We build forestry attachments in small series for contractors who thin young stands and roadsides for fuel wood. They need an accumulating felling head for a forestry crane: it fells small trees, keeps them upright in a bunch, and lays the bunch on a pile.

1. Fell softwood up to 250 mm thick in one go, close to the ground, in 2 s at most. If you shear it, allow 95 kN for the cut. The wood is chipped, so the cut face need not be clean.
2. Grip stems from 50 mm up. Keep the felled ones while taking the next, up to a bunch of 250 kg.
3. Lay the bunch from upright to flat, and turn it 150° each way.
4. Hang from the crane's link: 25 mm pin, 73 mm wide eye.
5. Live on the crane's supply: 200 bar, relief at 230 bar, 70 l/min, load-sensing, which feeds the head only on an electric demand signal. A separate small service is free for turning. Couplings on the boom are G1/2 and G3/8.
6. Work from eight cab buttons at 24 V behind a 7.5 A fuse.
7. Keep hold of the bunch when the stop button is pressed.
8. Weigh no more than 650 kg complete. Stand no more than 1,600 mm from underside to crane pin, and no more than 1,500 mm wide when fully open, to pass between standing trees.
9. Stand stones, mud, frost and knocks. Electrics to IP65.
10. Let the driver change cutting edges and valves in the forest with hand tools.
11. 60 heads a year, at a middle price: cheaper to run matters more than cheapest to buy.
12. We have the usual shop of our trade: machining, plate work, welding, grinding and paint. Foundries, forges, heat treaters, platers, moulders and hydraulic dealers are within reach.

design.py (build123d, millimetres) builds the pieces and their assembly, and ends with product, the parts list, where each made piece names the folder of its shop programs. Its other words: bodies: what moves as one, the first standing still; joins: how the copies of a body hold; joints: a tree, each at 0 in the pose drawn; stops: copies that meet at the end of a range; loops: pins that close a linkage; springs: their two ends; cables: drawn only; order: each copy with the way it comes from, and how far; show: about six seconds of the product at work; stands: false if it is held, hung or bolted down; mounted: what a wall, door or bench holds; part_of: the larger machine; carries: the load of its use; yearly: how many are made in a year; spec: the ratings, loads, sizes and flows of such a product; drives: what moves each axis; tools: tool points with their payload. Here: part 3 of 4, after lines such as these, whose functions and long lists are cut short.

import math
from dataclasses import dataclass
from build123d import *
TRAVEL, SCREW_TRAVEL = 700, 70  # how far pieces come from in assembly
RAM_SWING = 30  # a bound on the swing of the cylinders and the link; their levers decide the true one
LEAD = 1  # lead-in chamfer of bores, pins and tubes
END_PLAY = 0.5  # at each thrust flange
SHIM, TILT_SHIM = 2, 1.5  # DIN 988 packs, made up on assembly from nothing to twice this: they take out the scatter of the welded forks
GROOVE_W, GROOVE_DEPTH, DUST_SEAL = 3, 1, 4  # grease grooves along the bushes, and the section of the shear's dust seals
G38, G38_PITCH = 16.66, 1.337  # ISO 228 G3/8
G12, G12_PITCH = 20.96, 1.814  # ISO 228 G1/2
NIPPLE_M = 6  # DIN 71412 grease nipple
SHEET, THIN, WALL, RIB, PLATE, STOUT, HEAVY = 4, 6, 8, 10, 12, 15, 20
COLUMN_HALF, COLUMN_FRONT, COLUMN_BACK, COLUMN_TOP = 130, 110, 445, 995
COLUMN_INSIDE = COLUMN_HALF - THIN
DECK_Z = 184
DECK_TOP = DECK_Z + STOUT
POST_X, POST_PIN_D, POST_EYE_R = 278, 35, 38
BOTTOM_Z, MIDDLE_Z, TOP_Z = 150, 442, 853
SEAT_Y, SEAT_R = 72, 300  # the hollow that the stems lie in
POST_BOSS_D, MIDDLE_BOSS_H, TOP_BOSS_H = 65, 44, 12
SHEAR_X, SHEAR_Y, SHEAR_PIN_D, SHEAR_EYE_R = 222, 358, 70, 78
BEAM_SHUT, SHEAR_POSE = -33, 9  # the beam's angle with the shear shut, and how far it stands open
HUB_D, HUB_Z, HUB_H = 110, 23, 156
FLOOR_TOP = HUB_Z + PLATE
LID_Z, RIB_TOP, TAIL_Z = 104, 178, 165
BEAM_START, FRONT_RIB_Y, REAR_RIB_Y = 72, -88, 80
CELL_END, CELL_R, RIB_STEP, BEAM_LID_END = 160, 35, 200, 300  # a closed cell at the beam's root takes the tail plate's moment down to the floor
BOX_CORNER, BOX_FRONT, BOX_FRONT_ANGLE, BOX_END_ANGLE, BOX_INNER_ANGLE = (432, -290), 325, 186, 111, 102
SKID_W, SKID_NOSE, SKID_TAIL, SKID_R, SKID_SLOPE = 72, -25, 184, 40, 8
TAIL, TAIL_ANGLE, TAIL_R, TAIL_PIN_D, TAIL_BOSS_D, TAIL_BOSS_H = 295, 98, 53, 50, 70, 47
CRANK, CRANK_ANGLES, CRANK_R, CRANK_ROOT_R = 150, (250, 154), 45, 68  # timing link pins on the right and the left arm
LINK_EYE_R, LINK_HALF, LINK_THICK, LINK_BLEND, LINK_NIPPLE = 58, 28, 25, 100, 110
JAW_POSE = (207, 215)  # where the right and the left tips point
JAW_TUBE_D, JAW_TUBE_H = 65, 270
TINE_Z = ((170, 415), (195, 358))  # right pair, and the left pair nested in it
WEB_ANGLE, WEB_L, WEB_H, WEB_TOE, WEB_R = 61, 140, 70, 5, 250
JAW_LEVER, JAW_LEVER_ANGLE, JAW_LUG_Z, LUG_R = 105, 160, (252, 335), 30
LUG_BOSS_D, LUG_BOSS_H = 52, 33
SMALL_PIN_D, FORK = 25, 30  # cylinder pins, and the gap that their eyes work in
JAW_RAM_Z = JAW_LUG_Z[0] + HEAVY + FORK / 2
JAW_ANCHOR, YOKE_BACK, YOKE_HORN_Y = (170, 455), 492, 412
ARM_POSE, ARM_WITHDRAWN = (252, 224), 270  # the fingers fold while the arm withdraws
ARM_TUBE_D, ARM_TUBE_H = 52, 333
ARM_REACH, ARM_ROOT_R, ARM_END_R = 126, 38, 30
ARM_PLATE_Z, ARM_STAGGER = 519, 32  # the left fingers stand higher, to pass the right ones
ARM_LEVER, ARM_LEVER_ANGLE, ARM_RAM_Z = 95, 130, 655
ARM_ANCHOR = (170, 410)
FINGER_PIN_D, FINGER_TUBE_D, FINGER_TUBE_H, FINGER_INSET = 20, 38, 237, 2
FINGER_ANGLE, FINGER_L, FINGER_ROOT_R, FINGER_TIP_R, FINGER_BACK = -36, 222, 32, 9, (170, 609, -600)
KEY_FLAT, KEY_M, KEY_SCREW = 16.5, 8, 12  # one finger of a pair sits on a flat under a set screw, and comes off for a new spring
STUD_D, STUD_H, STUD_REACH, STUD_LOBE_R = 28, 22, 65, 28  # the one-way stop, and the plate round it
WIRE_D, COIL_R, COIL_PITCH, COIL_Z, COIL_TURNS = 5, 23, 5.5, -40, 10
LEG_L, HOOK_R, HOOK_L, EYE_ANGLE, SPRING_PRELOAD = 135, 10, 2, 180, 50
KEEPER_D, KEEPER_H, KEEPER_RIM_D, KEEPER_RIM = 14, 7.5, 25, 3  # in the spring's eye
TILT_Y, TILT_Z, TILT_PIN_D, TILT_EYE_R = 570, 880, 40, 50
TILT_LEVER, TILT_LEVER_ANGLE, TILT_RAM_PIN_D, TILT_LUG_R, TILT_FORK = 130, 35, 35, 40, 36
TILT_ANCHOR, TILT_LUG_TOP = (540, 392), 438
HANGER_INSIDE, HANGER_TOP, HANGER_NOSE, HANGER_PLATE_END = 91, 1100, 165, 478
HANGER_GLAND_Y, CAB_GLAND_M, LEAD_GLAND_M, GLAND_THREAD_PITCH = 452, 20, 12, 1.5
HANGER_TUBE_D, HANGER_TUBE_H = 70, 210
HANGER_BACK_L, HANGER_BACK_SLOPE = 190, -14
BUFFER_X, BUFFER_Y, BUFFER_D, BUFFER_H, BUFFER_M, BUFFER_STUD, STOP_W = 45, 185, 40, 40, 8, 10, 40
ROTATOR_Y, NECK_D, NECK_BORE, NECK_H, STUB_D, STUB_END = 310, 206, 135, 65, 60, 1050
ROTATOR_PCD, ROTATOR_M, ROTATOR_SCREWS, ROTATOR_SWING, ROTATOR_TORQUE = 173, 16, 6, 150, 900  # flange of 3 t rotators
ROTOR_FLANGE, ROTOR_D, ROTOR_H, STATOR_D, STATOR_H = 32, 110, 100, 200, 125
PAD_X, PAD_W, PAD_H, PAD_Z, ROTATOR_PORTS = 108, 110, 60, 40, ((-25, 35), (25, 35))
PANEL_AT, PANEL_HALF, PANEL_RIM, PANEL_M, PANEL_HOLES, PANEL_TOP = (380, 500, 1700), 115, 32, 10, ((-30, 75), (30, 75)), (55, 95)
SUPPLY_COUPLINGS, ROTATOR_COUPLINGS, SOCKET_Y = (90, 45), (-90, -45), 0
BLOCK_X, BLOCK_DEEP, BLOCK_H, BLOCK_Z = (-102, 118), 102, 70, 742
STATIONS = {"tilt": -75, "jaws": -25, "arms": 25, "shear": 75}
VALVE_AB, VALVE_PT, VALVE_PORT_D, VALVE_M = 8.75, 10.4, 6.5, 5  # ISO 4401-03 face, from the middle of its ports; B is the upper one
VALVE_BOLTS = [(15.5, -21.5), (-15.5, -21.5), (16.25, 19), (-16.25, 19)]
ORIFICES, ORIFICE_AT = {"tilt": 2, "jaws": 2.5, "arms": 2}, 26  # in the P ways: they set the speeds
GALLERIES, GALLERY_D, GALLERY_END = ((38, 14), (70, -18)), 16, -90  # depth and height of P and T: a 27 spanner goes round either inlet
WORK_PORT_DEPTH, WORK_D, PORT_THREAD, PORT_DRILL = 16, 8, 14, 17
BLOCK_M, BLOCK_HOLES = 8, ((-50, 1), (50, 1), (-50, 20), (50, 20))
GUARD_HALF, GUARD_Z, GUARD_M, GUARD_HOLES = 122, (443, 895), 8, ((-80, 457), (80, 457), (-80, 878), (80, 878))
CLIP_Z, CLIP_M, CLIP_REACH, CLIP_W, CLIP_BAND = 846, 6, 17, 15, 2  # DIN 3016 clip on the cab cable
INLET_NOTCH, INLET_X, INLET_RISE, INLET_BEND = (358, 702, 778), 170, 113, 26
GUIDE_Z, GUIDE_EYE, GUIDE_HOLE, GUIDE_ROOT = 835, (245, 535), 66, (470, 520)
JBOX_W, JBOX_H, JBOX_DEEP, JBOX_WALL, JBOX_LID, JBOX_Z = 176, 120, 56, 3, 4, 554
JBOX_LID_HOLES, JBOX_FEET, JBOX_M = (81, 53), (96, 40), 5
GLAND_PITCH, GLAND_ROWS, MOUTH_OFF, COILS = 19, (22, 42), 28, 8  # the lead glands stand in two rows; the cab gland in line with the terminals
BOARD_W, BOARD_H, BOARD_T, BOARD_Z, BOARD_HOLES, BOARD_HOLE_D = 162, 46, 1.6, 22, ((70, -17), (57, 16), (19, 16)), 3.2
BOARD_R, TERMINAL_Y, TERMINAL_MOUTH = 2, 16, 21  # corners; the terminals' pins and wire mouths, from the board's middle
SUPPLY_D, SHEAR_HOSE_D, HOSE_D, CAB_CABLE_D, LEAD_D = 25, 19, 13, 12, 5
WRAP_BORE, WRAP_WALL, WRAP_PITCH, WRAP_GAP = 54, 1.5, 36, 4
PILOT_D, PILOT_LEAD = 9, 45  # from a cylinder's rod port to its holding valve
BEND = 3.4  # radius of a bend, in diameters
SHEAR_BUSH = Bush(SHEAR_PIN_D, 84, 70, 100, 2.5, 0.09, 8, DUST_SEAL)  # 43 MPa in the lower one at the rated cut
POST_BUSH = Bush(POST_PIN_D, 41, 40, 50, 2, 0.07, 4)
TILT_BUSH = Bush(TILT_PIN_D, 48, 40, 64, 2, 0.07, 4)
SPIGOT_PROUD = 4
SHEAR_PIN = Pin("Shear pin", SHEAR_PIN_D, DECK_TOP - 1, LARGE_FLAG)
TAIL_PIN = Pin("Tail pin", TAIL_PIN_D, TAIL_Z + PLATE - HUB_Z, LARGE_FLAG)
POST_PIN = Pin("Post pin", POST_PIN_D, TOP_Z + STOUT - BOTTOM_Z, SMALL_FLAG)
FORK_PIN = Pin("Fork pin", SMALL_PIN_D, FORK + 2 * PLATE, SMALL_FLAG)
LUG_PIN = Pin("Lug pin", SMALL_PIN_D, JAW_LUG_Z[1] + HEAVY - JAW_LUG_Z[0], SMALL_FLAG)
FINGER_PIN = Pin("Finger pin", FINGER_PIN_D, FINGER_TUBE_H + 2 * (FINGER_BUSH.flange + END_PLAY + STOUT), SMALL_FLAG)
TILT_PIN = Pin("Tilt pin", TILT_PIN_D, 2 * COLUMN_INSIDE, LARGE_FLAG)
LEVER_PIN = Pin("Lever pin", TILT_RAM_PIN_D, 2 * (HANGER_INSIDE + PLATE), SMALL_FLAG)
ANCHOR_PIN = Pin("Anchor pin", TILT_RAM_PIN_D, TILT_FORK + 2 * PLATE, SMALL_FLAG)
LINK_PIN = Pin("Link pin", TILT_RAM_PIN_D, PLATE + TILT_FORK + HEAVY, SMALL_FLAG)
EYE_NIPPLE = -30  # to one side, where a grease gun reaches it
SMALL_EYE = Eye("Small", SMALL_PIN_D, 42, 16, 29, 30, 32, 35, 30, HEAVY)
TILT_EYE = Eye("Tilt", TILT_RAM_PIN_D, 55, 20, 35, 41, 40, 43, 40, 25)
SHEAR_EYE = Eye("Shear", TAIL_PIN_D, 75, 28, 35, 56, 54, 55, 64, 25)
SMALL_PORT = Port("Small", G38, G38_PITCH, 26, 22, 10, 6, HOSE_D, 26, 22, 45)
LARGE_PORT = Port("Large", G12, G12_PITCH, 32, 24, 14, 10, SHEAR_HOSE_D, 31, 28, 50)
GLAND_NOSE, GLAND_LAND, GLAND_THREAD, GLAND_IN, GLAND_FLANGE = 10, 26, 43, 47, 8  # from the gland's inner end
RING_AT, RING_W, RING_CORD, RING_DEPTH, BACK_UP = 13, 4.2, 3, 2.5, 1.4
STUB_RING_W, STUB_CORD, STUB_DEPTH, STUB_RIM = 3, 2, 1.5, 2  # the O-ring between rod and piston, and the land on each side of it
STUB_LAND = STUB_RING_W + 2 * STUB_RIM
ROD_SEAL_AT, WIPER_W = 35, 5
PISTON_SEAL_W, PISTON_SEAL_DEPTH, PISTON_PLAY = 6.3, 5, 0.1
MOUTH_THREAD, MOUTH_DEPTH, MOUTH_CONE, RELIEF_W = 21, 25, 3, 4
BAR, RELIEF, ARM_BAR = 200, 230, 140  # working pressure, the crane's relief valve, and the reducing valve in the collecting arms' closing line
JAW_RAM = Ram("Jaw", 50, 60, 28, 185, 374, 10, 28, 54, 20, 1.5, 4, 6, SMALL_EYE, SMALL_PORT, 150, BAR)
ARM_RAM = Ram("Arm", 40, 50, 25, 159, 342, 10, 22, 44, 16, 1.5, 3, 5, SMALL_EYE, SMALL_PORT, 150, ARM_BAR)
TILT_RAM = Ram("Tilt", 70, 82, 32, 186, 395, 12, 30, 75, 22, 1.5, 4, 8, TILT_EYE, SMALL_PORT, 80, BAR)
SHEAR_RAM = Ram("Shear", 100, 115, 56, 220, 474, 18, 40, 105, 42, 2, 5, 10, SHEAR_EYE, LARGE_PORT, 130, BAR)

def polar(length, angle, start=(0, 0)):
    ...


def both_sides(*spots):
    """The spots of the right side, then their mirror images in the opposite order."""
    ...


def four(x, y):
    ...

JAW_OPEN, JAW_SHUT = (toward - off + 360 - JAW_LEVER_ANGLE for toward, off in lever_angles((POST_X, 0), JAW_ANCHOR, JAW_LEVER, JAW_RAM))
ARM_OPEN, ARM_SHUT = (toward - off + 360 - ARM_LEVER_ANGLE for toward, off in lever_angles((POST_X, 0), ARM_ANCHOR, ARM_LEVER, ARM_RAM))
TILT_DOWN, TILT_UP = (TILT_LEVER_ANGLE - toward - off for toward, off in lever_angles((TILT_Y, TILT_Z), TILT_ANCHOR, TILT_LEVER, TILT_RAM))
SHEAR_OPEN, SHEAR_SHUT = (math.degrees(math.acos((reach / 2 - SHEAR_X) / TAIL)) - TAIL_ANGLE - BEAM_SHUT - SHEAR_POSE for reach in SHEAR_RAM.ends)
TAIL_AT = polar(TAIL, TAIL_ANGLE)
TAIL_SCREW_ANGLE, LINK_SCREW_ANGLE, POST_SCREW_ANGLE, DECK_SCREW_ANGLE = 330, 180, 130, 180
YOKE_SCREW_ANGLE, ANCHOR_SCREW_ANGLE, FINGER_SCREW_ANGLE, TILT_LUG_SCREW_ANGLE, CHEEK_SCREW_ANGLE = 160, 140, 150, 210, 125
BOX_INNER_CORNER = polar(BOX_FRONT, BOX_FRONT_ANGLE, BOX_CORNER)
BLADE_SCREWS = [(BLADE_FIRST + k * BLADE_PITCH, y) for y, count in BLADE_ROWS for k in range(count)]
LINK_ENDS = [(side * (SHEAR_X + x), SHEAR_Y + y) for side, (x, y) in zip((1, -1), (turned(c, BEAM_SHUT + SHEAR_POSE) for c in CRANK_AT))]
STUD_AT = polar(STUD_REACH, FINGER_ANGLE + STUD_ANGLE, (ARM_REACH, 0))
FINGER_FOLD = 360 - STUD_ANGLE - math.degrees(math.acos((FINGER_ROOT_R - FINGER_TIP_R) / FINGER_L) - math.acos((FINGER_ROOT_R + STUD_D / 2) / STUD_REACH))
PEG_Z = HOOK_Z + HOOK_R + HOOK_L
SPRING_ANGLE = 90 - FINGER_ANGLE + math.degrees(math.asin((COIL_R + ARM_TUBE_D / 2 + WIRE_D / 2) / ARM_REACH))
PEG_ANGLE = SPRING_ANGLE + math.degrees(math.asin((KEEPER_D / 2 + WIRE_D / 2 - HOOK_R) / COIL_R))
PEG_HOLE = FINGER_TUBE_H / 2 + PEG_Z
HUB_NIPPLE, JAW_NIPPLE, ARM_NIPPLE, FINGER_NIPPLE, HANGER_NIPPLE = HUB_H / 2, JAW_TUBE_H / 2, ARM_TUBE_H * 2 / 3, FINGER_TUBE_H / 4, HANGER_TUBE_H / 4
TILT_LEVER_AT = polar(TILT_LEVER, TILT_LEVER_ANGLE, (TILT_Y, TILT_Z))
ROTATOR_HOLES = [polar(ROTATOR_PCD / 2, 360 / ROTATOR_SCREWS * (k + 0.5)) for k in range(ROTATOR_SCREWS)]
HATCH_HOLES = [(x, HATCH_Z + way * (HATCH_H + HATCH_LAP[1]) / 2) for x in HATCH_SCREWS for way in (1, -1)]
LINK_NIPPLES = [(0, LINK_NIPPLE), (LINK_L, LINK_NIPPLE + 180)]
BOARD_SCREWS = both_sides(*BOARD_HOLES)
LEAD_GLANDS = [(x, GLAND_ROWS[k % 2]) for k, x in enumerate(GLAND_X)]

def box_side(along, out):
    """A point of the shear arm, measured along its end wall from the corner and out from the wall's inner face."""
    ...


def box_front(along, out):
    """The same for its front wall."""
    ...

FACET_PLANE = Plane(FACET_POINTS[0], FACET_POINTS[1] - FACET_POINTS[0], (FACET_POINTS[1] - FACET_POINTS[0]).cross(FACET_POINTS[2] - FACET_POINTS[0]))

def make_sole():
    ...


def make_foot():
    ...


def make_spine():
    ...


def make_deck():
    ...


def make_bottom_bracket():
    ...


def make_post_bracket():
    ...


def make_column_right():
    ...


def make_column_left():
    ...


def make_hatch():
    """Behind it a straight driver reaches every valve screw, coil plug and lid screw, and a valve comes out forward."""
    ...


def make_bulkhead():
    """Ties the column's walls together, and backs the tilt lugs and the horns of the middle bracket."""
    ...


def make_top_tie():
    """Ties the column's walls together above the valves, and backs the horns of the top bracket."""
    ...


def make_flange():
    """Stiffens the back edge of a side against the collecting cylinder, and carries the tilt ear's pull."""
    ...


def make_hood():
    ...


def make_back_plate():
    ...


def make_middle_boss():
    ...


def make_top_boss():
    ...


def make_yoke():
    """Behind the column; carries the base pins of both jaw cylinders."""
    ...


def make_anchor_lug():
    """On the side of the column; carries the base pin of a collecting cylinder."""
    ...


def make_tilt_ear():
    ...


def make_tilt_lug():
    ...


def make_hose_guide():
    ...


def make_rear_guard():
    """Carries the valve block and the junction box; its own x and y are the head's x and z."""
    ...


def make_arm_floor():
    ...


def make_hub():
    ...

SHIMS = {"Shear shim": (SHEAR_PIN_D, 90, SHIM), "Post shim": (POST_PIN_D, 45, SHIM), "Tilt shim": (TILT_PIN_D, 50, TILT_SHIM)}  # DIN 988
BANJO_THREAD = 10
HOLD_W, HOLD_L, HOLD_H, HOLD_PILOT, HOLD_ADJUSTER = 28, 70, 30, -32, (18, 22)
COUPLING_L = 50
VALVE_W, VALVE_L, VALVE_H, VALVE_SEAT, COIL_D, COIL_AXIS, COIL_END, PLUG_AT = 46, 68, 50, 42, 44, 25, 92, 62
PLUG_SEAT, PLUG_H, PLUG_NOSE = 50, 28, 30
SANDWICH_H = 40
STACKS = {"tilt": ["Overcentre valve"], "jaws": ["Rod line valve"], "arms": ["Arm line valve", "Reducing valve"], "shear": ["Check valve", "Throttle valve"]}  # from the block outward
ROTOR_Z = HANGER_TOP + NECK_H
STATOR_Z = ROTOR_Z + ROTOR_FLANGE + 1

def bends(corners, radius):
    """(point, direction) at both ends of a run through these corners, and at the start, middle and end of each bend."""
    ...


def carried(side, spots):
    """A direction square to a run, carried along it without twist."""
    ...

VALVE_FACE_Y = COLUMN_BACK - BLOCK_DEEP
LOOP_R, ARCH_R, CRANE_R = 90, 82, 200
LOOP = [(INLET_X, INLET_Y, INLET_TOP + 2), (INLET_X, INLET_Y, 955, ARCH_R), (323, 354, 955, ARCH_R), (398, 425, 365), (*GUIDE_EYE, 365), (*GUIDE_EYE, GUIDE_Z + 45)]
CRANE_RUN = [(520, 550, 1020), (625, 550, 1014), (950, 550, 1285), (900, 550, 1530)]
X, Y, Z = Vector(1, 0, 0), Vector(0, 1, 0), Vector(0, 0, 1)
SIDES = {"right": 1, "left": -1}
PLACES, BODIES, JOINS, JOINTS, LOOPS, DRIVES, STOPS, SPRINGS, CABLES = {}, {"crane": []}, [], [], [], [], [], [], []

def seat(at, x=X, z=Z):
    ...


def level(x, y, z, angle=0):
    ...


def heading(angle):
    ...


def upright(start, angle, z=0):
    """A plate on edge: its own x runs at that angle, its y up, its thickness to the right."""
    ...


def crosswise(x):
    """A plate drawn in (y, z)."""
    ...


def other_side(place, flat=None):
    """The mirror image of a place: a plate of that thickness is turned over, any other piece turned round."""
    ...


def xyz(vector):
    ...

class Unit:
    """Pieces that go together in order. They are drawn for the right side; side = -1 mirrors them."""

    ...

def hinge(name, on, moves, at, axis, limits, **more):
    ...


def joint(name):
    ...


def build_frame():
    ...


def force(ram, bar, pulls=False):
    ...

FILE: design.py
def build_ram(ram, name, axis, on, moves, base, end, pin_axis, port_way, tail_ways, pulls=False, paired=False):
    """A cylinder between two pins, which turns that axis. Gives its unit, and where the hoses of its cap and rod ports begin.
    One of a pair on the same lines has a holding valve of its own, so that no oil passes from the one to the other."""
    way, reach, barrel_body, rod_body = (end - base).normalized(), (end - base).length, f"{name} barrel", f"{name} rod"
    at = seat(base, port_way, way)
    across = (at.inverse() * Pos(base + pin_axis)).position

    def eye_on(unit, z, toward, piece):
        place = seat((0, 0, z), Z.cross(across), across * toward)
        eye = unit.put(f"{ram.eye.name} eye", place * Pos(0, 0, -ram.eye.thick / 2), -Z * toward, weld=[piece])
        return eye, place

    def bearing_in(unit, eye, place):
        unit.put(f"{ram.eye.name} bearing", place, across, SCREW_TRAVEL, press=[eye])
        unit.screws("Grease nipple", [place * seat(heading(EYE_NIPPLE) * ram.eye.r, Z, heading(EYE_NIPPLE))], 20)

    bottom = ram.eye.foot + ram.cap
    cylinder = Unit(f"{name} cylinder", barrel_body, at)
    barrel = cylinder.put(f"{ram.name} barrel", Pos(0, 0, bottom))
    cap = cylinder.put(f"{ram.name} cap", Pos(0, 0, bottom), -Z, weld=[barrel])
    eye = eye_on(cylinder, 0, 1, cap)
    for z in ram.ports:
        cylinder.put(f"{ram.port.name} port", seat((ram.outside / 2, 0, bottom + z), Z, X), X, weld=[barrel])
    bearing_in(cylinder, *eye)

    gland_z, rod_z = bottom + ram.barrel - GLAND_IN, reach - ram.eye.foot - ram.rod_length
    gland = Unit(f"{name} gland", barrel_body, at * Pos(0, 0, gland_z))
    housing = gland.put(f"{ram.name} gland")
    gland.put(f"{ram.name} rod seal", Pos(0, 0, ROD_SEAL_AT + 0.7), travel=SCREW_TRAVEL)
    gland.put(f"{ram.name} wiper", Pos(0, 0, GLAND_IN + GLAND_FLANGE - WIPER_W), travel=SCREW_TRAVEL, press=[housing])
    gland.put(f"{ram.name} back-up ring", Pos(0, 0, RING_AT + RING_W), -Z, SCREW_TRAVEL)
    gland.put(f"{ram.name} O-ring", Pos(0, 0, RING_AT + RING_W / 2), -Z, SCREW_TRAVEL)
    moving = Unit(f"{name} rod", rod_body, at)
    rod = moving.put(f"{ram.name} rod", Pos(0, 0, rod_z))
    bearing_in(moving, *eye_on(moving, reach, -1, rod))
    moving.add(gland, -Z)
    moving.put(f"{ram.name} stub ring", Pos(0, 0, rod_z + ram.piston - 1 - STUB_LAND / 2), -Z, SCREW_TRAVEL)
    piston = moving.put(f"{ram.name} piston", Pos(0, 0, rod_z - 1), -Z, SCREW_TRAVEL)
    moving.put(f"{ram.name} piston seal", Pos(0, 0, rod_z - 1 + ram.piston / 2), -Z, SCREW_TRAVEL)
    cylinder.add(moving, Z)

    tails, mouths = [], [base + way * (bottom + z) + port_way * (ram.outside / 2 + ram.port.h) for z in ram.ports]
    for mouth, tail, fitting in zip(mouths, tail_ways, ("Holding valve", "Twin banjo") if paired else 2 * [f"{ram.port.name} banjo"]):
        cylinder.screws(fitting, [at.inverse() * seat(mouth, tail, port_way)], 20)
        tails.append((barrel_body, mouth + port_way * ram.port.banjo_h / 2 + tail * ram.port.tail, tail))
    if paired:
        pilot, start = mouths[0] + tail_ways[0] * HOLD_PILOT + port_way * HOLD_H, tails[1][1] + port_way * ram.port.banjo_h
        toward = (start + tail_ways[1] * PILOT_LEAD - pilot - port_way * (start - pilot).dot(port_way)).normalized()
        cylinder.screws("Small banjo", [at.inverse() * seat(pilot, toward, port_way)], 20)
        cable(PILOT_D, (barrel_body, [(start, tail_ways[1]), (pilot + port_way * ram.port.banjo_h / 2 + toward * ram.port.tail, -toward)]))
    hinge(f"{name} swing", on, barrel_body, base, pin_axis, [-RAM_SWING, RAM_SWING])
    stroke = [round(length - reach, 2) for length in ram.ends]
    JOINTS.append({"name": f"{name} stroke", "type": "slide", "on": barrel_body, "moves": rod_body, "at": xyz(end), "axis": xyz(way), "range": stroke})
    LOOPS.append({"between": [moves, rod_body], "at": xyz(end), "axis": xyz(pin_axis)})
    axis["holds_by"] = [barrel, piston]  # the oil that its valve traps between them
    STOPS.extend({"joint": axis["name"], "at": at, "between": [piston, stop]} for at, stop in zip(axis["range"], (housing, cap)))
    DRIVES.append({"joint": f"{name} stroke", "by": [barrel, piston], "rated": force(ram, ram.bar, pulls), "peak": force(ram, RELIEF if ram.bar == BAR else ram.bar, pulls),
                   "speed": ram.speed, "brake": True})  # the brake is its check, overcentre or holding valve
    return cylinder, tails


def build_shear_arm(word, side):
    arm = Unit(f"shear arm {word}", f"shear arm {word}", level(SHEAR_X, SHEAR_Y, 0, BEAM_SHUT + SHEAR_POSE), side)
    floor = arm.put("Arm floor", Pos(0, 0, HUB_Z), flat=PLATE)
    hub_at = level(0, 0, HUB_Z, 200)
    hub = arm.put("Hub", hub_at, weld=[floor])
    crank = CRANK_ANGLES[side < 0]
    lug_at = level(0, 0, FLOOR_TOP + TILT_FORK, crank)
    arm.put("Link lug", lug_at, flat=HEAVY, weld=[hub])
    arm.put("Tail boss", Pos(*TAIL_AT, FLOOR_TOP), weld=[floor])
    front = arm.put("Front rib", upright((0, FRONT_RIB_Y + RIB), 0), flat=RIB, weld=[floor])
    rear = arm.put("Rear rib", upright((0, REAR_RIB_Y + RIB), 0), flat=RIB, weld=[floor])
    webs = [arm.put("Beam web", crosswise(x), flat=WALL, weld=[floor, front, rear]) for x in (BEAM_START, CELL_END - WALL)]
    arm.put("Beam lid", Pos(0, 0, LID_Z), flat=WALL, weld=[front, rear, webs[1]])
    end = arm.put("Box end", upright(BOX_CORNER, BOX_END_ANGLE), flat=WALL, weld=[floor, front])
    face = arm.put("Box front", upright(box_front(0, WALL), BOX_FRONT_ANGLE), flat=WALL, weld=[floor])
    inner = arm.put("Box inner", upright(polar(WALL, BOX_INNER_ANGLE + 90, BOX_INNER_CORNER), BOX_INNER_ANGLE), flat=WALL, weld=[floor, front, face])
    lid = arm.put("Box lid", Pos(0, 0, LID_Z), flat=WALL, weld=[front, face, inner])
    arm.put("Box facet", FACET_PLANE.location, FACET_PLANE.z_dir, flat=WALL, weld=[lid, face, end])
    arm.put("Skid", level(*box_side(0, WALL), HUB_Z, BOX_END_ANGLE) * Rot(0, -SKID_SLOPE, 0), flat=PLATE, weld=[end])
    arm.put("Backing bar", level(*box_side(5, WALL), HUB_Z - PLATE, BOX_END_ANGLE), -Z, flat=PLATE, weld=[floor])
    tail = arm.put("Tail plate", Pos(0, 0, TAIL_Z), flat=PLATE, weld=[hub, front, rear, *webs])
    arm.put("Tail boss", Pos(*TAIL_AT, TAIL_Z - TAIL_BOSS_H), Y, weld=[tail])
    arm.bushes("Shear bush", hub, hub_at, HUB_H, HUB_D, HUB_NIPPLE)
    hinge(f"shear {word}", "frame", arm.body, arm.point(0, 0, DECK_Z / 2), Z * side, [SHEAR_SHUT, SHEAR_OPEN])
    return arm, lug_at * level(CRANK, 0, HEAVY, LINK_SCREW_ANGLE)


def within(unit, outer):
    """The same frame as unit's, adding its steps to outer's."""
    inner = Unit(outer.name, unit.body, unit.at, unit.side)
    inner.steps = outer.steps
    return inner


def build_shear(head):
    """The arms, their link and their cylinder go together on the bench, and slide into the frame from behind."""
    shear = Unit("shear", "timing link")
    (right, right_pin), (left, left_pin) = (build_shear_arm(*side) for side in SIDES.items())
    ends = [Vector(*end, FLOOR_TOP + TILT_FORK / 2) for end in LINK_ENDS]
    along = (ends[1] - ends[0]).normalized()
    link = Unit("timing link", "timing link", seat(ends[0], along, Z))
    bar = link.put("Timing link", Pos(0, 0, -LINK_THICK / 2))
    for x, angle in LINK_NIPPLES:
        link.put("Tilt bearing", Pos(x, 0, 0), travel=SCREW_TRAVEL, press=[bar])
        link.screws("Grease nipple", [seat(X * x + heading(angle) * LINK_EYE_R, Z, heading(angle))], 20)
    shear.add(right)
    shear.add(link, along)
    within(right, shear).pin(LINK_PIN, right_pin, right.body)
    shear.add(left, -X)
    within(left, shear).pin(LINK_PIN, left_pin, left.body)
    hinge("link swing", right.body, link.body, ends[0], Z, [-RAM_SWING, RAM_SWING])
    LOOPS.append({"between": [left.body, link.body], "at": xyz(ends[1]), "axis": xyz(Z)})
    pins = [arm.point(*TAIL_AT, (FLOOR_TOP + TAIL_Z) / 2) for arm in (right, left)]
    cylinder, tails = build_ram(SHEAR_RAM, "shear", joint("shear left"), right.body, left.body, *pins, Z, Z, (heading(150), heading(25)))
    shear.add(cylinder, Y)
    for arm in (right, left):
        within(arm, shear).pin(TAIL_PIN, level(*TAIL_AT, TAIL_Z + PLATE, TAIL_SCREW_ANGLE), arm.body)
    head.add(shear, Y, 2 * TRAVEL)
    for word, arm in zip(SIDES, (right, left)):
        within(arm, head).put("Shear shim", Pos(0, 0, HUB_Z + HUB_H + SHEAR_BUSH.flange), X)
        within(Unit("", "frame", side=arm.side), head).pin(SHEAR_PIN, level(SHEAR_X, SHEAR_Y, DECK_TOP, DECK_SCREW_ANGLE), "frame", [Z * (SHEAR_PIN.length + 5), X * TRAVEL])
        under = within(arm, head)
        under.put(f"Blade {word}", Pos(0, 0, HUB_Z - PLATE), -Z)
        under.screws("Blade screw", [seat((x, y, HUB_Z - PLATE), X, -Z) for x, y in BLADE_SCREWS])
    return tails


def build_jaw(word, side):
    pose, levels = JAW_POSE[side < 0], TINE_Z[side < 0]
    jaw = Unit(f"jaw {word}", f"jaw {word}", level(POST_X, 0, 0, pose), side)
    tube_at = level(0, 0, BOTTOM_Z + STOUT + END_PLAY + POST_BUSH.flange, 260)
    tube = jaw.put("Jaw tube", tube_at)
    lugs = [jaw.put("Jaw lug", level(0, 0, z, JAW_LEVER_ANGLE), heading(JAW_LEVER_ANGLE), flat=HEAVY, weld=[tube]) for z in JAW_LUG_Z]
    pin_at = polar(JAW_LEVER, JAW_LEVER_ANGLE)
    jaw.put("Lug boss", Pos(*pin_at, JAW_LUG_Z[1] - LUG_BOSS_H), heading(JAW_LEVER_ANGLE), weld=[lugs[1]])
    for z, up, left_tine, web in zip(levels, (1, -1), ("Short tine", "Inner tine"), ("Jaw web", "Upper web")):
        tine = jaw.put("Outer tine" if side > 0 else left_tine, Pos(0, 0, z), -Z * up, flat=HEAVY, weld=[tube])
        root = Vector(*polar(JAW_TUBE_D / 2, WEB_ANGLE), z + HEAVY * (up > 0))
        jaw.put(web, seat(root, heading(WEB_ANGLE), heading(WEB_ANGLE - 90 * up)) * Pos(0, 0, -PLATE / 2), heading(WEB_ANGLE), flat=PLATE, weld=[tube, tine])
    jaw.bushes("Post bush", tube, tube_at, JAW_TUBE_H, JAW_TUBE_D, JAW_NIPPLE)
    hinge(jaw.body, "frame", jaw.body, jaw.point(0, 0, JAW_RAM_Z), Z * side, [JAW_SHUT - pose, round(JAW_OPEN - pose + 0.1, 1)])  # the piston meets its cap in the last tenth
    return jaw, level(*pin_at, JAW_LUG_Z[1] + HEAVY, JAW_LEVER_ANGLE + 180), jaw.point(*pin_at, JAW_RAM_Z)

def build_fingers(word, side, arm, middle):
    """The left set is the right one turned over."""
    at = arm.at * level(ARM_REACH, 0, middle, FINGER_ANGLE)
    fingers = Unit(f"fingers {word}", f"fingers {word}", at if side > 0 else other_side(at, 0))
    tube_at = level(0, 0, -FINGER_TUBE_H / 2, PEG_ANGLE)
    tube = fingers.put("Finger tube", tube_at)
    first = fingers.put("Finger", Pos(0, 0, FINGER_TUBE_H / 2 - FINGER_INSET - HEAVY), weld=[tube])
    fingers.bushes("Finger bush", tube, tube_at, FINGER_TUBE_H, FINGER_TUBE_D, FINGER_NIPPLE)
    nipple = fingers.steps.pop()
    spring_at, peg_at = level(0, 0, COIL_Z, SPRING_ANGLE), tube_at * seat((FINGER_TUBE_D / 2, 0, PEG_HOLE), Z, X)
    spring = fingers.put("Finger spring", spring_at, -Z)
    fingers.put("Spring keeper", peg_at, heading(PEG_ANGLE), SCREW_TRAVEL)
    fingers.screws("Spring peg", [peg_at * Pos(0, 0, KEEPER_H + KEEPER_RIM)], 20)
    fingers.steps.append(nipple)
    fingers.put("Keyed finger", Pos(0, 0, FINGER_INSET - FINGER_TUBE_H / 2), -Z)
    fingers.screws("Key screw", [tube_at * seat((KEY_FLAT + KEY_SCREW, 0, FINGER_INSET + HEAVY / 2), Z, X)], 20)
    ends = [fingers.point(*(spring_at * Pos(*end)).position) for end in ((COIL_R, LEG_L, 0), (COIL_R, -HOOK_R, PEG_Z - COIL_Z))]
    SPRINGS.append({"copy": spring, "from": [arm.body, xyz(ends[0])], "to": [fingers.body, xyz(ends[1])]})
    hinge(fingers.body, arm.body, fingers.body, fingers.point(0, 0, 0), -Z * side, [0, FINGER_FOLD], after={arm.body: ARM_WITHDRAWN - ARM_POSE[side < 0]})
    return fingers, first


def build_arm(word, side):
    pose, low = ARM_POSE[side < 0], ARM_PLATE_Z + ARM_STAGGER * (side < 0)
    high = low + FINGER_PIN.length - STOUT
    arm = Unit(f"collecting arm {word}", f"collecting arm {word}", level(POST_X, 0, 0, pose), side)
    tube_at = level(0, 0, MIDDLE_Z + STOUT + MIDDLE_BOSS_H + END_PLAY + POST_BUSH.flange, 200)
    tube = arm.put("Arm tube", tube_at)
    for z, way in ((ARM_RAM_Z - FORK / 2 - PLATE, -Z), (ARM_RAM_Z + FORK / 2, Z)):
        arm.put("Arm lever", level(0, 0, z, ARM_LEVER_ANGLE), way, flat=PLATE, weld=[tube])
    studs = []
    for z, stud_z, way in ((low, low, -Z), (high, high - STUD_H, Z)):
        bearer = arm.put("Arm plate", Pos(0, 0, z), way, flat=STOUT, weld=[tube])
        studs.append(arm.put("Stop stud", Pos(*STUD_AT, stud_z), way, SCREW_TRAVEL, weld=[bearer]))
    arm.bushes("Post bush", tube, tube_at, ARM_TUBE_H, ARM_TUBE_D, ARM_NIPPLE)
    hinge(arm.body, "frame", arm.body, arm.point(0, 0, ARM_RAM_Z), Z * side, [ARM_SHUT - pose, ARM_OPEN - pose])
    fingers, finger = build_fingers(word, side, arm, (low + high + STOUT) / 2)
    arm.add(fingers, heading(10))
    arm.pin(FINGER_PIN, level(ARM_REACH, 0, high + STOUT, FINGER_SCREW_ANGLE), arm.body)
    STOPS.extend({"joint": fingers.body, "at": at, "between": [finger, studs[side > 0]]} for at in JOINTS[-1]["range"])
    pin_at = polar(ARM_LEVER, ARM_LEVER_ANGLE)
    return arm, level(*pin_at, ARM_RAM_Z + FORK / 2 + PLATE, ARM_LEVER_ANGLE + 180), arm.point(*pin_at, ARM_RAM_Z)


def build_post(head, word, side):
    """Jaw and collecting arm of one side on their post, with their cylinders."""
    post, tails = within(Unit("", "frame", side=side), head), {}
    jaw, arm = build_jaw(word, side), build_arm(word, side)
    for (unit, _, _), under in zip((jaw, arm), (MIDDLE_Z, TOP_Z - TOP_BOSS_H)):
        post.add(unit, heading(300))
        post.put("Post shim", Pos(POST_X, 0, under - END_PLAY - SHIM), X, body=unit.body)
    post.pin(POST_PIN, level(POST_X, 0, TOP_Z + STOUT, POST_SCREW_ANGLE), "frame")
    post.screws("Grease nipple", [Pos(POST_X, 0, TOP_Z + STOUT + POST_PIN.flag.thick + SPIGOT_PROUD)], 20)
    for (unit, pin_at, end), ram, anchor, angle, pin in ((jaw, JAW_RAM, JAW_ANCHOR, YOKE_SCREW_ANGLE, LUG_PIN), (arm, ARM_RAM, ARM_ANCHOR, ANCHOR_SCREW_ANGLE, FORK_PIN)):
        cylinder, tails[unit.body] = build_ram(ram, unit.body, joint(unit.body), "frame", unit.body, post.point(*anchor, end.Z), end, -Z * side, Z,
                                               (post.way(heading(88)), post.way(heading(98))), paired=True)
        post.add(cylinder, X)
        flip = Rot(180, 0, 0) if ram is ARM_RAM else Rot()  # this pin comes out downward, clear of the inlet elbows
        post.pin(FORK_PIN, level(*anchor, end.Z, angle) * flip * Pos(0, 0, FORK / 2 + PLATE), "frame")
        within(unit, head).pin(pin, pin_at, unit.body)
    return tails


def build_valves(head):
    """Block, valves and junction box on the rear guard. Gives where their hoses and leads begin."""
    panel, tails = Unit("valve panel", "frame"), {}
    panel.put("Rear guard", upright((0, COLUMN_BACK + THIN), 0))
    block, leads = Unit("valve block", "frame", Pos(0, VALVE_FACE_Y, BLOCK_Z)), []
    block.put("Valve block")
    for name, x in STATIONS.items():
        for k, sandwich in enumerate(STACKS[name]):
            block.put(sandwich, seat((x, -k * SANDWICH_H, 0), X, -Y), -Y)
        stack = len(STACKS[name]) * SANDWICH_H
        valve_at = seat((x, -stack, 0), X, -Y)
        block.put("Valve", valve_at, -Y)
        block.screws("Valve screw" if stack == SANDWICH_H else "Long valve screw", [valve_at * Pos(*spot, VALVE_SEAT) for spot in VALVE_BOLTS], stack + SCREW_TRAVEL)
        block.screws("Coil plug", [valve_at * Pos(0, y, PLUG_SEAT) for y in (-PLUG_AT, PLUG_AT)], 20)
        leads += [block.point(x, 10 - stack - PLUG_SEAT - PLUG_H, z - PLUG_NOSE) for z in sorted((-PLUG_AT, PLUG_AT), reverse=x > 0)]
        port, count = LARGE_PORT if name == "shear" else SMALL_PORT, 2 if name in ("jaws", "arms") else 1
        for way, line in ((1, "B"), (-1, "A")):
            block.screws("Twin banjo" if count > 1 else f"{port.name} banjo", [seat((x, WORK_PORT_DEPTH, way * BLOCK_H / 2), Y, Z * way)], 20)
            tails[name, line] = [block.point(x, WORK_PORT_DEPTH + port.tail, way * (BLOCK_H / 2 + (k + 0.5) * port.banjo_h)) for k in range(count)]
    panel.add(block, -Y)
    panel.screws("Block screw", [seat((x, COLUMN_BACK + THIN, BLOCK_Z + z), X, Y) for x, z in BLOCK_HOLES])
    box = within(Unit("", "frame", upright((0, COLUMN_BACK), 0, JBOX_Z) * Rot(0, 0, 180)), panel)
    box.put("Junction box")
    box.screws("Box screw", [Pos(x, y, JBOX_WALL) for x, y in four(*JBOX_FEET)])
    box.put("Terminal board", Pos(0, 0, BOARD_Z))
    box.screws("Board screw", [Pos(x, y, BOARD_Z + BOARD_T) for x, y in BOARD_SCREWS])
    box.screws("Lead gland", [seat((x, JBOX_H / 2, z), Z, Y) for x, z in LEAD_GLANDS], 15)
    box.screws("Cab gland", [seat((0, -JBOX_H / 2, MOUTH_OFF), Z, -Y)], 15)
    box.put("Junction lid", Pos(0, 0, JBOX_DEEP))
    box.screws("Lid screw", [Pos(x, y, JBOX_DEEP + JBOX_LID) for x, y in four(*JBOX_LID_HOLES)])
    clip_at = seat((0, COLUMN_BACK + THIN, CLIP_Z), X, Y)
    panel.put("Cable clip", clip_at, Y)
    panel.screws("Hatch screw", [clip_at * Pos(CLIP_REACH, 0, CLIP_BAND)])
    head.add(panel, Y)
    head.screws("Guard screw", [seat((x, COLUMN_BACK + THIN, z), X, Y) for x, z in GUARD_HOLES])
    for depth, z in reversed(GALLERIES):
        within(block, head).screws("Inlet elbow", [seat((BLOCK_X[1], depth, z), Z, X)], 20)
    head.put("Hatch", upright((0, COLUMN_FRONT), 0), -Y)
    head.screws("Hatch screw", [seat((x, COLUMN_FRONT - SHEET, z), X, -Y) for x, z in both_sides(*HATCH_HOLES)])
    return tails, leads


def build_hanger():
    hanger = Unit("hanger", "hanger")
    tube_at = seat((-HANGER_TUBE_H / 2, TILT_Y, TILT_Z), Vector(0, 1, -1), X)
    tube = hanger.put("Hanger tube", tube_at)
    for x, way in ((TILT_FORK / 2, X), (-TILT_FORK / 2 - PLATE, -X)):
        hanger.put("Tilt lever", crosswise(x) * level(TILT_Y, TILT_Z, 0, TILT_LEVER_ANGLE), way, weld=[tube])
    cheeks = [hanger.put("Cheek", crosswise(x), way, weld=[tube]) for x, way in ((HANGER_INSIDE, X), (-HANGER_INSIDE - PLATE, -X))]
    top = hanger.put("Hanger top", Pos(0, ROTATOR_Y, HANGER_TOP - HEAVY), weld=cheeks)
    hanger.put("Hanger back", Pos(0, HANGER_PLATE_END, HANGER_TOP - 14) * Rot(HANGER_BACK_SLOPE, 0, 0), weld=cheeks)
    hanger.put("Stop plate", Pos(0, BUFFER_Y, COLUMN_TOP + BUFFER_H), -Y, weld=cheeks)
    hanger.put("Neck", Pos(0, ROTATOR_Y, HANGER_TOP), weld=[top])
    hanger.screws("Cab gland", [Pos(0, HANGER_GLAND_Y, HANGER_TOP)], 15)
    hanger.bushes("Tilt bush", tube, tube_at, HANGER_TUBE_H, HANGER_TUBE_D, HANGER_NIPPLE)

    rotator = [hanger.place("Rotator stator", Pos(0, ROTATOR_Y, STATOR_Z), body="crane"), hanger.place("Rotator rotor", Pos(0, ROTATOR_Y, ROTOR_Z))]
    hanger.step(rotator, Z)
    hanger.screws("Rotator screw", [seat((x, ROTATOR_Y + y, HANGER_TOP - HEAVY), X, -Z) for x, y in ROTATOR_HOLES], 110)
    pad = within(Unit("", "crane", seat((PAD_X, ROTATOR_Y, STATOR_Z), Y, X)), hanger)
    pad.screws("Rotator union", [Pos(*spot, 0) for spot in ROTATOR_PORTS], 20)
    hinge("rotate", "crane", "hanger", (0, ROTATOR_Y, STATOR_Z), Z, [-ROTATOR_SWING, ROTATOR_SWING])
    STOPS.extend({"joint": "rotate", "at": at, "between": rotator} for at in joint("rotate")["range"])
    hinge("tilt", "hanger", "frame", (0, TILT_Y, TILT_Z), X, [TILT_UP, TILT_DOWN])  # the last of the stroke squeezes the buffers
    DRIVES.append({"joint": "rotate", "by": rotator, "rated": ROTATOR_TORQUE, "peak": ROTATOR_TORQUE * RELIEF / BAR, "speed": 120})
    return hanger, pad


def build_panel():
    panel = Unit("boom plate", "crane", seat(PANEL_AT, Y, X))
    panel.put("Coupling plate")
    for piece, spots in (("Supply coupling", SUPPLY_COUPLINGS), ("Rotator coupling", ROTATOR_COUPLINGS), ("Cab socket", [SOCKET_Y])):
        panel.screws(piece, [Pos(y, 0, WALL) for y in spots])
    panel.screws("Plate screw", [Pos(*spot, WALL) for spot in PANEL_HOLES])
    return panel


def build_head():
    hanger, pad = build_hanger()
    head = Unit("head", "frame")
    head.add(build_frame())
    grommet = head.put("Guide grommet", Pos(*GUIDE_EYE, GUIDE_Z), travel=SCREW_TRAVEL)
    ports = {"shear": build_shear(head)}
    tails, leads = build_valves(head)
    for word, side in SIDES.items():
        ports.update(build_post(head, word, side))
    head.screws("Buffer", [Pos(x, y, COLUMN_TOP) for x, y in both_sides((BUFFER_X, BUFFER_Y))])
    base, end = Vector(0, *TILT_ANCHOR), Vector(0, *TILT_LEVER_AT)
    up = (end - base).normalized()
    cylinder, ports["tilt"] = build_ram(TILT_RAM, "tilt", joint("tilt"), "frame", "hanger", base, end, X, -X, (up.rotate(Axis.X, -30), -up.rotate(Axis.X, -25)), pulls=True)
    head.add(cylinder, Y)
    head.pin(ANCHOR_PIN, crosswise(TILT_FORK / 2 + PLATE) * level(*TILT_ANCHOR, 0, TILT_LUG_SCREW_ANGLE), "frame")
    head.add(hanger, Z)
    for x in (HANGER_TUBE_H / 2 + TILT_BUSH.flange, -HANGER_TUBE_H / 2 - TILT_BUSH.flange - TILT_SHIM):
        head.put("Tilt shim", crosswise(x) * Pos(TILT_Y, TILT_Z), Y, body="hanger")
    head.pin(TILT_PIN, other_side(crosswise(COLUMN_INSIDE) * level(TILT_Y, TILT_Z, 0, 180)), "frame")
    head.pin(LEVER_PIN, other_side(crosswise(HANGER_INSIDE + PLATE) * level(*TILT_LEVER_AT, 0, CHEEK_SCREW_ANGLE)), "hanger")
    panel = build_panel()
    head.add(panel, X)
    head.put("Loop wrap", Pos(*LOOP[0]), "wound", press=[grommet])  # the hoses inside carry it and the grommet only nips it
    head.put("Crane wrap", Pos(*CRANE_RUN[0]), "wound", body="crane")
    lay_work_hoses(ports, tails)
    lay_supply(pad, panel)
    lay_cables(panel, leads)
    return head.steps


# Hoses and cables

# Work hoses. For each: the valve's line and which of its tails, how far it runs straight out of the block,
# the corners of its way, and how far it runs straight into the cylinder's banjo.
# The cap ends of both jaw cylinders share one line and their rod ends the other, so that each jaw runs on until it meets wood; so do the collecting cylinders.
WORK_HOSES = {
    ("shear", 0): ("B", 0, 94, [(125, 530, 690), (190, 590, 450), (95, 690, 340)], 95),
    ("shear", 1): ("A", 0, 98, [(85, 610, 420), (75, 650, 330)], 95),
    ("tilt", 0): ("B", 0, 92, [(-115, 600, 690)], 65),
    ("tilt", 1): ("A", 0, 72, [(-75, 476, 490), (-178, 592, 490)], 70),
    ("jaw right", 0): ("A", 1, 82, [(-25, 491, 570), (190, 500, 520)], 55),
    ("jaw left", 0): ("A", 0, 97, [(-25, 506, 590), (-200, 510, 550)], 60),
    ("jaw right", 1): ("B", 0, 111, [(-25, 520, 615), (195, 510, 590), (255, 400, 440)], 90),
    ("jaw left", 1): ("B", 1, 125, [(-25, 534, 640), (-200, 534, 615), (-265, 400, 450)], 90),
    ("collecting arm right", 0): ("B", 0, 141, [(190, 550, 770)], 60),
    ("collecting arm left", 0): ("B", 1, 141, [(-205, 550, 790)], 60),
    ("collecting arm right", 1): ("A", 0, 141, [(175, 550, 690), (260, 420, 670)], 90),
    ("collecting arm left", 1): ("A", 1, 141, [(-200, 550, 674), (-285, 420, 680)], 90),
}
# From the guide to the boom the supply hoses hang free, 1.6 m long; at either stop of the rotator they need 1.3 m.
CRANE_R_TOP = 130  # past their guard they turn to the couplings
ROTATOR_BOW = (330, 570)  # x of the corners of the rotator's hoses
CAB_LOOP = [(640, PANEL_AT[1] + SOCKET_Y, PANEL_AT[2], 130), (450, 400, 1135, 180), (235, 445, 1085, 200), (0, HANGER_GLAND_Y, 1190)]
CAB_Y = COLUMN_BACK + THIN + CLIP_BAND + CAB_CABLE_D / 2
CAB_SLACK = [(0, HANGER_GLAND_Y, 1030), (0, 580, 1030), (55, 580, 945), (0, CAB_Y, 945)]  # pays out as the head tilts
CAB_IN_COLUMN = [(0, CAB_Y, 700), (0, COLUMN_BACK - MOUTH_OFF, 660)]
LEAD_Z, LEAD_FRONT, LEAD_RISE = 450, 26, (700, 745)


def cable(d, *runs, finish="black rubber"):
    """Each run is a body and the (point, direction) list that it holds."""
    CABLES.append({"d": d, "finish": finish, "through": [[body, xyz(point), xyz(way)] for body, spots in runs for point, way in spots]})


def beside(spots, side):
    return [(point + offset, way) for (point, way), offset in zip(spots, carried(side, spots))]


def lay_work_hoses(ports, tails):
    for (name, end), (line, tail, out, corners, back) in WORK_HOSES.items():
        station = "jaws" if name.startswith("jaw") else "arms" if name.startswith("collecting") else name
        start, (body, mouth, way), d = tails[station, line][tail], ports[name][end], SHEAR_HOSE_D if name == "shear" else HOSE_D
        spots = bends([tuple(start), tuple(start + Y * out), *corners, tuple(mouth + way * back), tuple(mouth)], BEND * d)
        cable(d, ("frame", spots[:-4]), (body, spots[-4:]))


def lay_supply(pad, panel):
    half, loop, run = (WRAP_BORE - SUPPLY_D) / 2, bends(LOOP, LOOP_R), bends(CRANE_RUN, CRANE_R)
    for (depth, z), side, y in zip(GALLERIES, (-1, 1), SUPPLY_COUPLINGS):
        inlet, mouth = Vector(INLET_X, VALVE_FACE_Y + depth, BLOCK_Z + z + INLET_RISE), panel.point(y, 0, WALL + COUPLING_L)
        wrapped = beside(run, Z.cross(run[0][1]).cross(run[0][1]).normalized() * side * half)
        last, way = wrapped[-1]
        corner = last + way * (mouth.Z - last.Z) / way.Z
        home = bends([tuple(last), (corner.X, mouth.Y, mouth.Z), tuple(mouth)], CRANE_R_TOP)
        cable(SUPPLY_D, ("frame", [(inlet, Z), *beside(loop, Y * side * half)[1:]]), ("crane", wrapped + home[1:]))
    for (y, z), coupling_y in zip(ROTATOR_PORTS, ROTATOR_COUPLINGS):
        start, end = pad.point(y, z, COUPLING_L), panel.point(coupling_y, 0, WALL + COUPLING_L)
        cable(HOSE_D, ("crane", bends([tuple(start), (ROTATOR_BOW[0], start.Y, start.Z), (ROTATOR_BOW[1], end.Y, end.Z), tuple(end)], 5 * HOSE_D)))


def lay_cables(panel, leads):
    socket, gland, wires_y = panel.point(SOCKET_Y, 0, WALL + COUPLING_L), (0, HANGER_GLAND_Y, HANGER_TOP - HEAVY), COLUMN_BACK - MOUTH_OFF
    loop = bends([tuple(socket), *CAB_LOOP, gland], BEND * CAB_CABLE_D)
    inside = bends([gland, *CAB_SLACK, *CAB_IN_COLUMN, (0, wires_y, JBOX_Z + TERMINAL_MOUTH)], BEND * CAB_CABLE_D)
    cable(CAB_CABLE_D, ("crane", loop[:9]), ("hanger", [*loop[10:], *inside[1:6]]), ("frame", inside[8:]))
    for (x, off), plug in zip(reversed(LEAD_GLANDS), leads):
        y, row, low = plug.Y - LEAD_FRONT, COLUMN_BACK - off, LEAD_Z + LEAD_D * (plug.Z < BLOCK_Z)
        past = [(plug.X, y, low), (plug.X, y, LEAD_RISE[0]), (plug.X, plug.Y, LEAD_RISE[1])] if plug.Z > BLOCK_Z else [(plug.X, plug.Y, low)]
        terminal = (Vector(-x, wires_y, JBOX_Z - TERMINAL_MOUTH), -Z)
        cable(LEAD_D, ("frame", [terminal, *bends([(-x, row, JBOX_Z - JBOX_H / 2 + 8), (-x, row, low), *past, tuple(plug)], BEND * LEAD_D)]))


# What each piece is

S355, WEAR, ALLOY, SPRING, BRONZE, IRON = "structural steel S355", "wear steel 450 HB", "alloy steel 42CrMo4", "spring steel", "phosphor bronze", "ductile iron"
GREY, DARK, YELLOW, GREEN, BLACK = "#84929b paint", "#56636e paint", "#e3c21e paint", "#93a526 paint", "#1c1d21 paint"
BUNCH_KG, CUT_NEWTONS, STEM_AT = 250, 95000, [0, SEAT_Y - 125, HUB_Z]  # a green bunch; the cut through a 250 mm stem
CUT_ARM = SHEAR_Y - STEM_AT[1]
RAMS = (JAW_RAM, ARM_RAM, TILT_RAM, SHEAR_RAM)
ROTATOR = f"limited-angle rotator 3 t with hydraulic vane motor and end stops, {2 * ROTATOR_SWING} deg, {ROTATOR_TORQUE} Nm at {BAR} bar, flange {ROTATOR_PCD}"
JUNCTION_BOX = f"die-cast junction box IP66 {JBOX_W} x {JBOX_H} x {JBOX_DEEP}"


def made(names, material, finish, **more):
    return {name: {"folder": name.lower().replace(" ", "_"), "material": material, "finish": finish, **more} for name in names.split(", ")}


def thread(male, d, pitch, start, way, length):
    return {"male": male, "d": d, "pitch": pitch, "from": list(start), "to": xyz(Vector(*start) + Vector(*way) * length)}


def screwed_in(name, finish, grams, d, pitch, length, material="steel"):
    return {"bought": name, "finish": finish, "material": material, "grams": grams, "threads": [thread(True, d, pitch, (0, 0, 0), -Z, length)]}


def ram_pieces(ram):
    name, size = ram.name, f"{ram.bore} x {ram.bore - 2 * PISTON_SEAL_DEPTH}"
    return {
        **made(f"{name} barrel", S355, GREY, threads=[thread(False, ram.gland_m, ram.pitch, (0, 0, ram.barrel), -Z, MOUTH_THREAD)]),
        **made(f"{name} cap", S355, GREY),
        **made(f"{name} gland", IRON, "blackened steel", threads=[thread(True, ram.gland_m, ram.pitch, (0, 0, GLAND_LAND), Z, GLAND_THREAD - GLAND_LAND)]),
        **made(f"{name} piston", IRON, "cast iron", threads=[thread(False, ram.rod_m, ram.pitch, (0, 0, 0), Z, ram.piston - STUB_LAND - LEAD)]),
        **made(f"{name} rod", ALLOY, "chrome", threads=[thread(True, ram.rod_m, ram.pitch, (0, 0, 0), Z, ram.thread_end)]),
        f"{name} O-ring": {"bought": f"ORING {ram.bore - 2 * RING_DEPTH:g}x{RING_CORD}", "material": "rubber NBR"},
        f"{name} back-up ring": {"bought": f"back-up ring NBR 90 Shore {ram.bore - 2 * RING_DEPTH:g} x {ram.bore} x {BACK_UP}", "material": "rubber NBR", "finish": "black rubber"},
        f"{name} stub ring": {"bought": f"ORING {ram.stub - 2 * STUB_DEPTH:g}x{STUB_CORD}", "material": "rubber NBR"},
        f"{name} piston seal": {"bought": f"double-acting piston seal NBR with PTFE ring {size}", "material": "rubber NBR", "finish": "black rubber"},
        f"{name} rod seal": {"bought": f"U-cup rod seal NBR {ram.rod} x {ram.rod + 2 * ram.seal}", "material": "rubber NBR", "finish": "black rubber"},
        f"{name} wiper": {"bought": f"metal-cased rod wiper NBR {ram.rod} x {ram.rod + 2 * ram.seal}", "material": "rubber NBR", "finish": "black rubber"},
    }


def all_pieces():
    zinc, plastic = "zinc steel", "black plastic"
    return {
        **made("Sole, Foot, Spine, Deck, Bottom bracket, Post bracket, Column right, Column left, Hood, Back plate, Bulkhead, Top tie, Flange, Hatch", S355, GREY),
        **made("Middle boss, Top boss, Yoke, Anchor lug, Tilt ear, Tilt lug, Hose guide, Rear guard", S355, GREY),
        **made("Arm floor, Hub, Front rib, Rear rib, Beam web, Beam lid, Tail plate, Tail boss, Link lug, Timing link", S355, GREY),
        **made("Box front, Box end, Box inner, Box lid, Box facet, Skid, Backing bar", S355, GREY),
        **made("Blade right, Blade left", WEAR, DARK),
        **made("Jaw tube, Outer tine, Inner tine, Short tine, Jaw web, Upper web, Jaw lug, Lug boss, Finger, Keyed finger", S355, YELLOW),
        **made("Arm tube, Arm plate, Arm lever, Stop stud, Finger tube", S355, GREY),
        **made("Finger spring", SPRING, zinc),
        **made("Cheek, Hanger tube, Tilt lever, Hanger top, Hanger back, Stop plate, Neck", S355, GREEN),
        **made("Coupling plate", S355, BLACK),
        **made("Valve block", S355, zinc),
        **made("Terminal board", "FR4", "green plastic"),
        **made("Shear pin, Tail pin, Post pin, Fork pin, Lug pin, Finger pin, Tilt pin, Lever pin, Anchor pin, Link pin", ALLOY, zinc),
        **made("Small flag, Large flag, Spring keeper", S355, zinc),
        **made("Small eye, Tilt eye, Shear eye, Small port, Large port", S355, GREY),
        **made("Shear bush, Post bush, Finger bush, Tilt bush", BRONZE, "bronze"),
        **{name: piece for ram in RAMS for name, piece in ram_pieces(ram).items()},
        **{f"{eye.name} bearing": {"bought": f"spherical plain bearing {kind}", "finish": "blackened steel", "material": "steel", "grams": grams}
           for eye, kind, grams in ((SMALL_EYE, "GEM 25 ES-2RS", 130), (TILT_EYE, "GEM 35 ES-2RS", 250), (SHEAR_EYE, "GE 50 ES-2RS", 560))},
        **{name: {"bought": f"shim pack DIN 988 {bore} x {outside}, {thick} thick", "finish": "blackened steel", "material": "steel"} for name, (bore, outside, thick) in SHIMS.items()},
        "Dust seal": {"bought": f"metal-cased pin dust seal NBR {SHEAR_PIN_D} x {SHEAR_PIN_D + 2 * DUST_SEAL} x {DUST_SEAL}", "material": "rubber NBR", "finish": "black rubber"},
        # Every screw goes in with medium-strength locking compound.
        "Small flag screw": {"bought": "ISO4017 M8x16"},
        "Large flag screw": {"bought": "ISO4017 M12x20"},
        "Blade screw": {"bought": "ISO10642 M12x25"},
        "Rotator screw": {"bought": "ISO4762 M16x110"},
        "Plate screw": {"bought": "ISO4017 M10x20", "hosted": True},
        "Guard screw": {"bought": "ISO4017 M8x16"},
        "Block screw": {"bought": "ISO4017 M8x16"},
        "Valve screw": {"bought": "ISO4762 M5x90"},
        "Long valve screw": screwed_in("socket screw for valve stacks M5 x 130, 12.9", "blackened steel", 21, VALVE_M, 0.8, 130),
        "Hatch screw": {"bought": "ISO4017 M6x10"},
        "Box screw": {"bought": "ISO4762 M5x8"},
        "Lid screw": {"bought": "ISO4762 M4x12"},
        "Spring peg": {"bought": "ISO4762 M6x16"},
        "Key screw": {"bought": "ISO4026 M8x12"},
        "Board screw": {"bought": "ISO7045 M3x6"},
        "Grease nipple": screwed_in("grease nipple DIN 71412 A M6", zinc, 3, NIPPLE_M, 1, 5),
        "Small banjo": screwed_in("banjo hose fitting G3/8 DN6", zinc, 130, G38, G38_PITCH, BANJO_THREAD),
        "Twin banjo": screwed_in("double banjo hose fitting G3/8 DN6", zinc, 230, G38, G38_PITCH, BANJO_THREAD),
        "Large banjo": screwed_in("banjo hose fitting G1/2 DN12", zinc, 230, G12, G12_PITCH, BANJO_THREAD),
        "Inlet elbow": screwed_in("swivel elbow hose fitting 90 deg G1/2 DN16", zinc, 400, G12, G12_PITCH, 12),
        "Supply coupling": screwed_in("bulkhead quick coupling G1/2 DN16", zinc, 260, G12, G12_PITCH, 11),
        "Rotator coupling": screwed_in("bulkhead quick coupling G3/8 DN6", zinc, 120, G38, G38_PITCH, 11),
        "Rotator union": screwed_in("straight hose fitting G3/8 DN6", zinc, 90, G38, G38_PITCH, BANJO_THREAD),
        "Cab socket": screwed_in("12-pole bulkhead connector M20 IP67, 24 V 8 A", plastic, 60, 20, 1.5, 11, "PA6"),
        "Valve": {"bought": "4/3 solenoid directional valve ISO 4401-03, float centre, 80 l/min, 24 V 30 W", "finish": BLACK, "material": "cast iron", "grams": 1950,
                  "threads": [thread(False, 3, 0.5, (0, y, PLUG_SEAT), -Z, 8) for y in (PLUG_AT, -PLUG_AT)]},
        "Check valve": {"bought": "double pilot-operated check valve ISO 4401-03, sandwich, 80 l/min", "finish": "blackened steel", "material": "cast iron", "grams": 900},
        "Overcentre valve": {"bought": "double overcentre valve ISO 4401-03, sandwich, 50 l/min, set to 250 bar", "finish": "blackened steel", "material": "steel", "grams": 1400},
        **{name: {"bought": f"single overcentre valve ISO 4401-03, sandwich, in {line}, 50 l/min, set to 250 bar", "finish": "blackened steel", "material": "steel", "grams": 1150}
           for name, line in (("Rod line valve", "B"), ("Arm line valve", "A"))},
        "Throttle valve": {"bought": "throttle check valve ISO 4401-03, sandwich, meter-in in A, 80 l/min, set to 50 l/min", "finish": "blackened steel", "material": "cast iron", "grams": 900},
        "Holding valve": {"bought": "single overcentre valve for banjo mounting G3/8, 30 l/min, set to 250 bar", "finish": zinc, "material": "steel", "grams": 520,
                          "threads": [thread(True, G38, G38_PITCH, (0, 0, 0), -Z, BANJO_THREAD), thread(False, G38, G38_PITCH, (HOLD_PILOT, 0, HOLD_H), -Z, PORT_THREAD - 2)]},
        "Reducing valve": {"bought": f"pressure reducing valve with return check ISO 4401-03, sandwich, in B, set to {ARM_BAR} bar", "finish": "blackened steel", "material": "cast iron", "grams": 1200},
        "Cable clip": {"bought": "rubber-lined cable clip DIN 3016 12 x 15", "finish": zinc, "material": "steel", "grams": 10},
        "Coil plug": screwed_in("valve connector plug EN 175301-803 A, 24 V", plastic, 25, 3, 0.5, 5, "PA6"),
        "Junction box": {"bought": JUNCTION_BOX, "finish": "grey paint", "material": "aluminium A380", "grams": 560, "threads": [
            *[thread(False, 3, 0.5, (x, y, BOARD_Z), -Z, 6.5) for x, y in BOARD_SCREWS], *[thread(False, 4, 0.7, (x, y, JBOX_DEEP), -Z, 12) for x, y in four(*JBOX_LID_HOLES)],
            *[thread(False, LEAD_GLAND_M, 1.5, (x, JBOX_H / 2, z), -Y, JBOX_WALL) for x, z in LEAD_GLANDS], thread(False, CAB_GLAND_M, 1.5, (0, -JBOX_H / 2, MOUTH_OFF), Y, JBOX_WALL)]},
        "Junction lid": {"bought": f"gasketed clear lid of the junction box {JBOX_W} x {JBOX_H}", "finish": "clear", "material": "PC", "grams": 100},
        "Lead gland": {"bought": "GLAND M12"},
        "Cab gland": screwed_in("cable gland M20", plastic, 12, CAB_GLAND_M, 1.5, 8, "PA6"),
        "Guide grommet": {"bought": "open grommet 66 x 56 for 8 mm plate", "finish": "black rubber", "material": "rubber NBR"},
        "Buffer": screwed_in("rubber buffer 40 x 40 with M8 stud", "black rubber", 80, BUFFER_M, 1.25, BUFFER_STUD, "rubber NR"),
        "Rotator stator": {"bought": ROTATOR, "finish": BLACK, "material": "cast iron", "grams": 16000,
                           "threads": [thread(False, G38, G38_PITCH, (PAD_X, y, z), -X, 16) for y, z in ROTATOR_PORTS]},
        "Rotator rotor": {"bought": ROTATOR, "finish": BLACK, "material": "steel", "grams": 11000,
                          "threads": [thread(False, ROTATOR_M, 2, (x, y, 0), Z, ROTOR_FLANGE - 3) for x, y in ROTATOR_HOLES]},
        "Loop wrap": {"bought": "spiral hose guard 57 x 1.5 mm, 1.5 m", "finish": plastic, "material": "HDPE", "flexible": True},
        "Crane wrap": {"bought": "spiral hose guard 57 x 1.5 mm, 0.75 m", "finish": plastic, "material": "HDPE", "flexible": True},
    }


def flows():
    """From the P inlet to the shear's valve and, through its orifice, to the tilt's; and from there back to the T outlet."""
    inlet, outlet = ([INLET_X, VALVE_FACE_Y + depth, BLOCK_Z + z + INLET_RISE - 5] for depth, z in GALLERIES)

    def port(name, way):
        return [STATIONS[name] + way * VALVE_PT, VALVE_FACE_Y - SANDWICH_H + 5, BLOCK_Z]

    return [{"of": "hydraulic oil", "bar": BAR, "bore": bore, "in": start, "out": end}
            for start, end, bore in ((inlet, port("shear", 1), 6), (inlet, port("tilt", 1), ORIFICES["tilt"]), (port("tilt", -1), outlet, 6))]


def copies(name, piece):
    return [place * piece for place in PLACES[name]]


def move(seconds, rotate, tilt, shear, jaws, arms):
    """A step of the work: the shear's opening, where the jaws' tips point, and where the collecting arms' finger hinges do."""
    grips = {f"{joint} {word}": angle - pose[side < 0] for joint, pose, angle in (("jaw", JAW_POSE, jaws), ("collecting arm", ARM_POSE, arms)) for word, side in SIDES.items()}
    return {"move": {"rotate": rotate, "tilt": tilt, "shear right": shear - SHEAR_POSE, **grips}, "seconds": seconds}


ORDER = build_head()
SHOW = [
    move(1.0, -25, 0, 22, 275, 305),  # open, and turn to a stem
    move(0.8, -25, 0, 22, 185, 305),  # grip it
    move(1.3, -25, 0, 0, 185, 305),  # cut
    move(0.7, -25, 0, 0, 185, 215),  # take it into the bunch
    move(1.7, 30, 90, 0, 185, 215),  # lay the bunch over the pile
    move(0.7, 30, 90, 0, 265, 295),  # let go
]

if __name__ == "__main__":
    assembly = Compound(children=[
        *copies("Sole", make_sole()),  # Sole
        *copies("Foot", make_foot()),  # Foot
        *copies("Spine", make_spine()),  # Spine
        *copies("Deck", make_deck()),  # Deck
        *copies("Bottom bracket", make_bottom_bracket()),  # Bottom bracket
        *copies("Post bracket", make_post_bracket()),  # Post bracket
        *copies("Column right", make_column_right()),  # Column right

        *copies("Column left", make_column_left()),  # Column left
        *copies("Hatch", make_hatch()),  # Hatch
        *copies("Bulkhead", make_bulkhead()),  # Bulkhead
        *copies("Top tie", make_top_tie()),  # Top tie
        *copies("Flange", make_flange()),  # Flange
        *copies("Hood", make_hood()),  # Hood
        *copies("Back plate", make_back_plate()),  # Back plate
        *copies("Middle boss", make_middle_boss()),  # Middle boss
        *copies("Top boss", make_top_boss()),  # Top boss
        *copies("Yoke", make_yoke()),  # Yoke
        *copies("Anchor lug", make_anchor_lug()),  # Anchor lug
        *copies("Tilt ear", make_tilt_ear()),  # Tilt ear
        *copies("Tilt lug", make_tilt_lug()),  # Tilt lug
        *copies("Hose guide", make_hose_guide()),  # Hose guide
        *copies("Rear guard", make_rear_guard()),  # Rear guard
        *copies("Arm floor", make_arm_floor()),  # Arm floor
        *copies("Hub", make_hub()),  # Hub
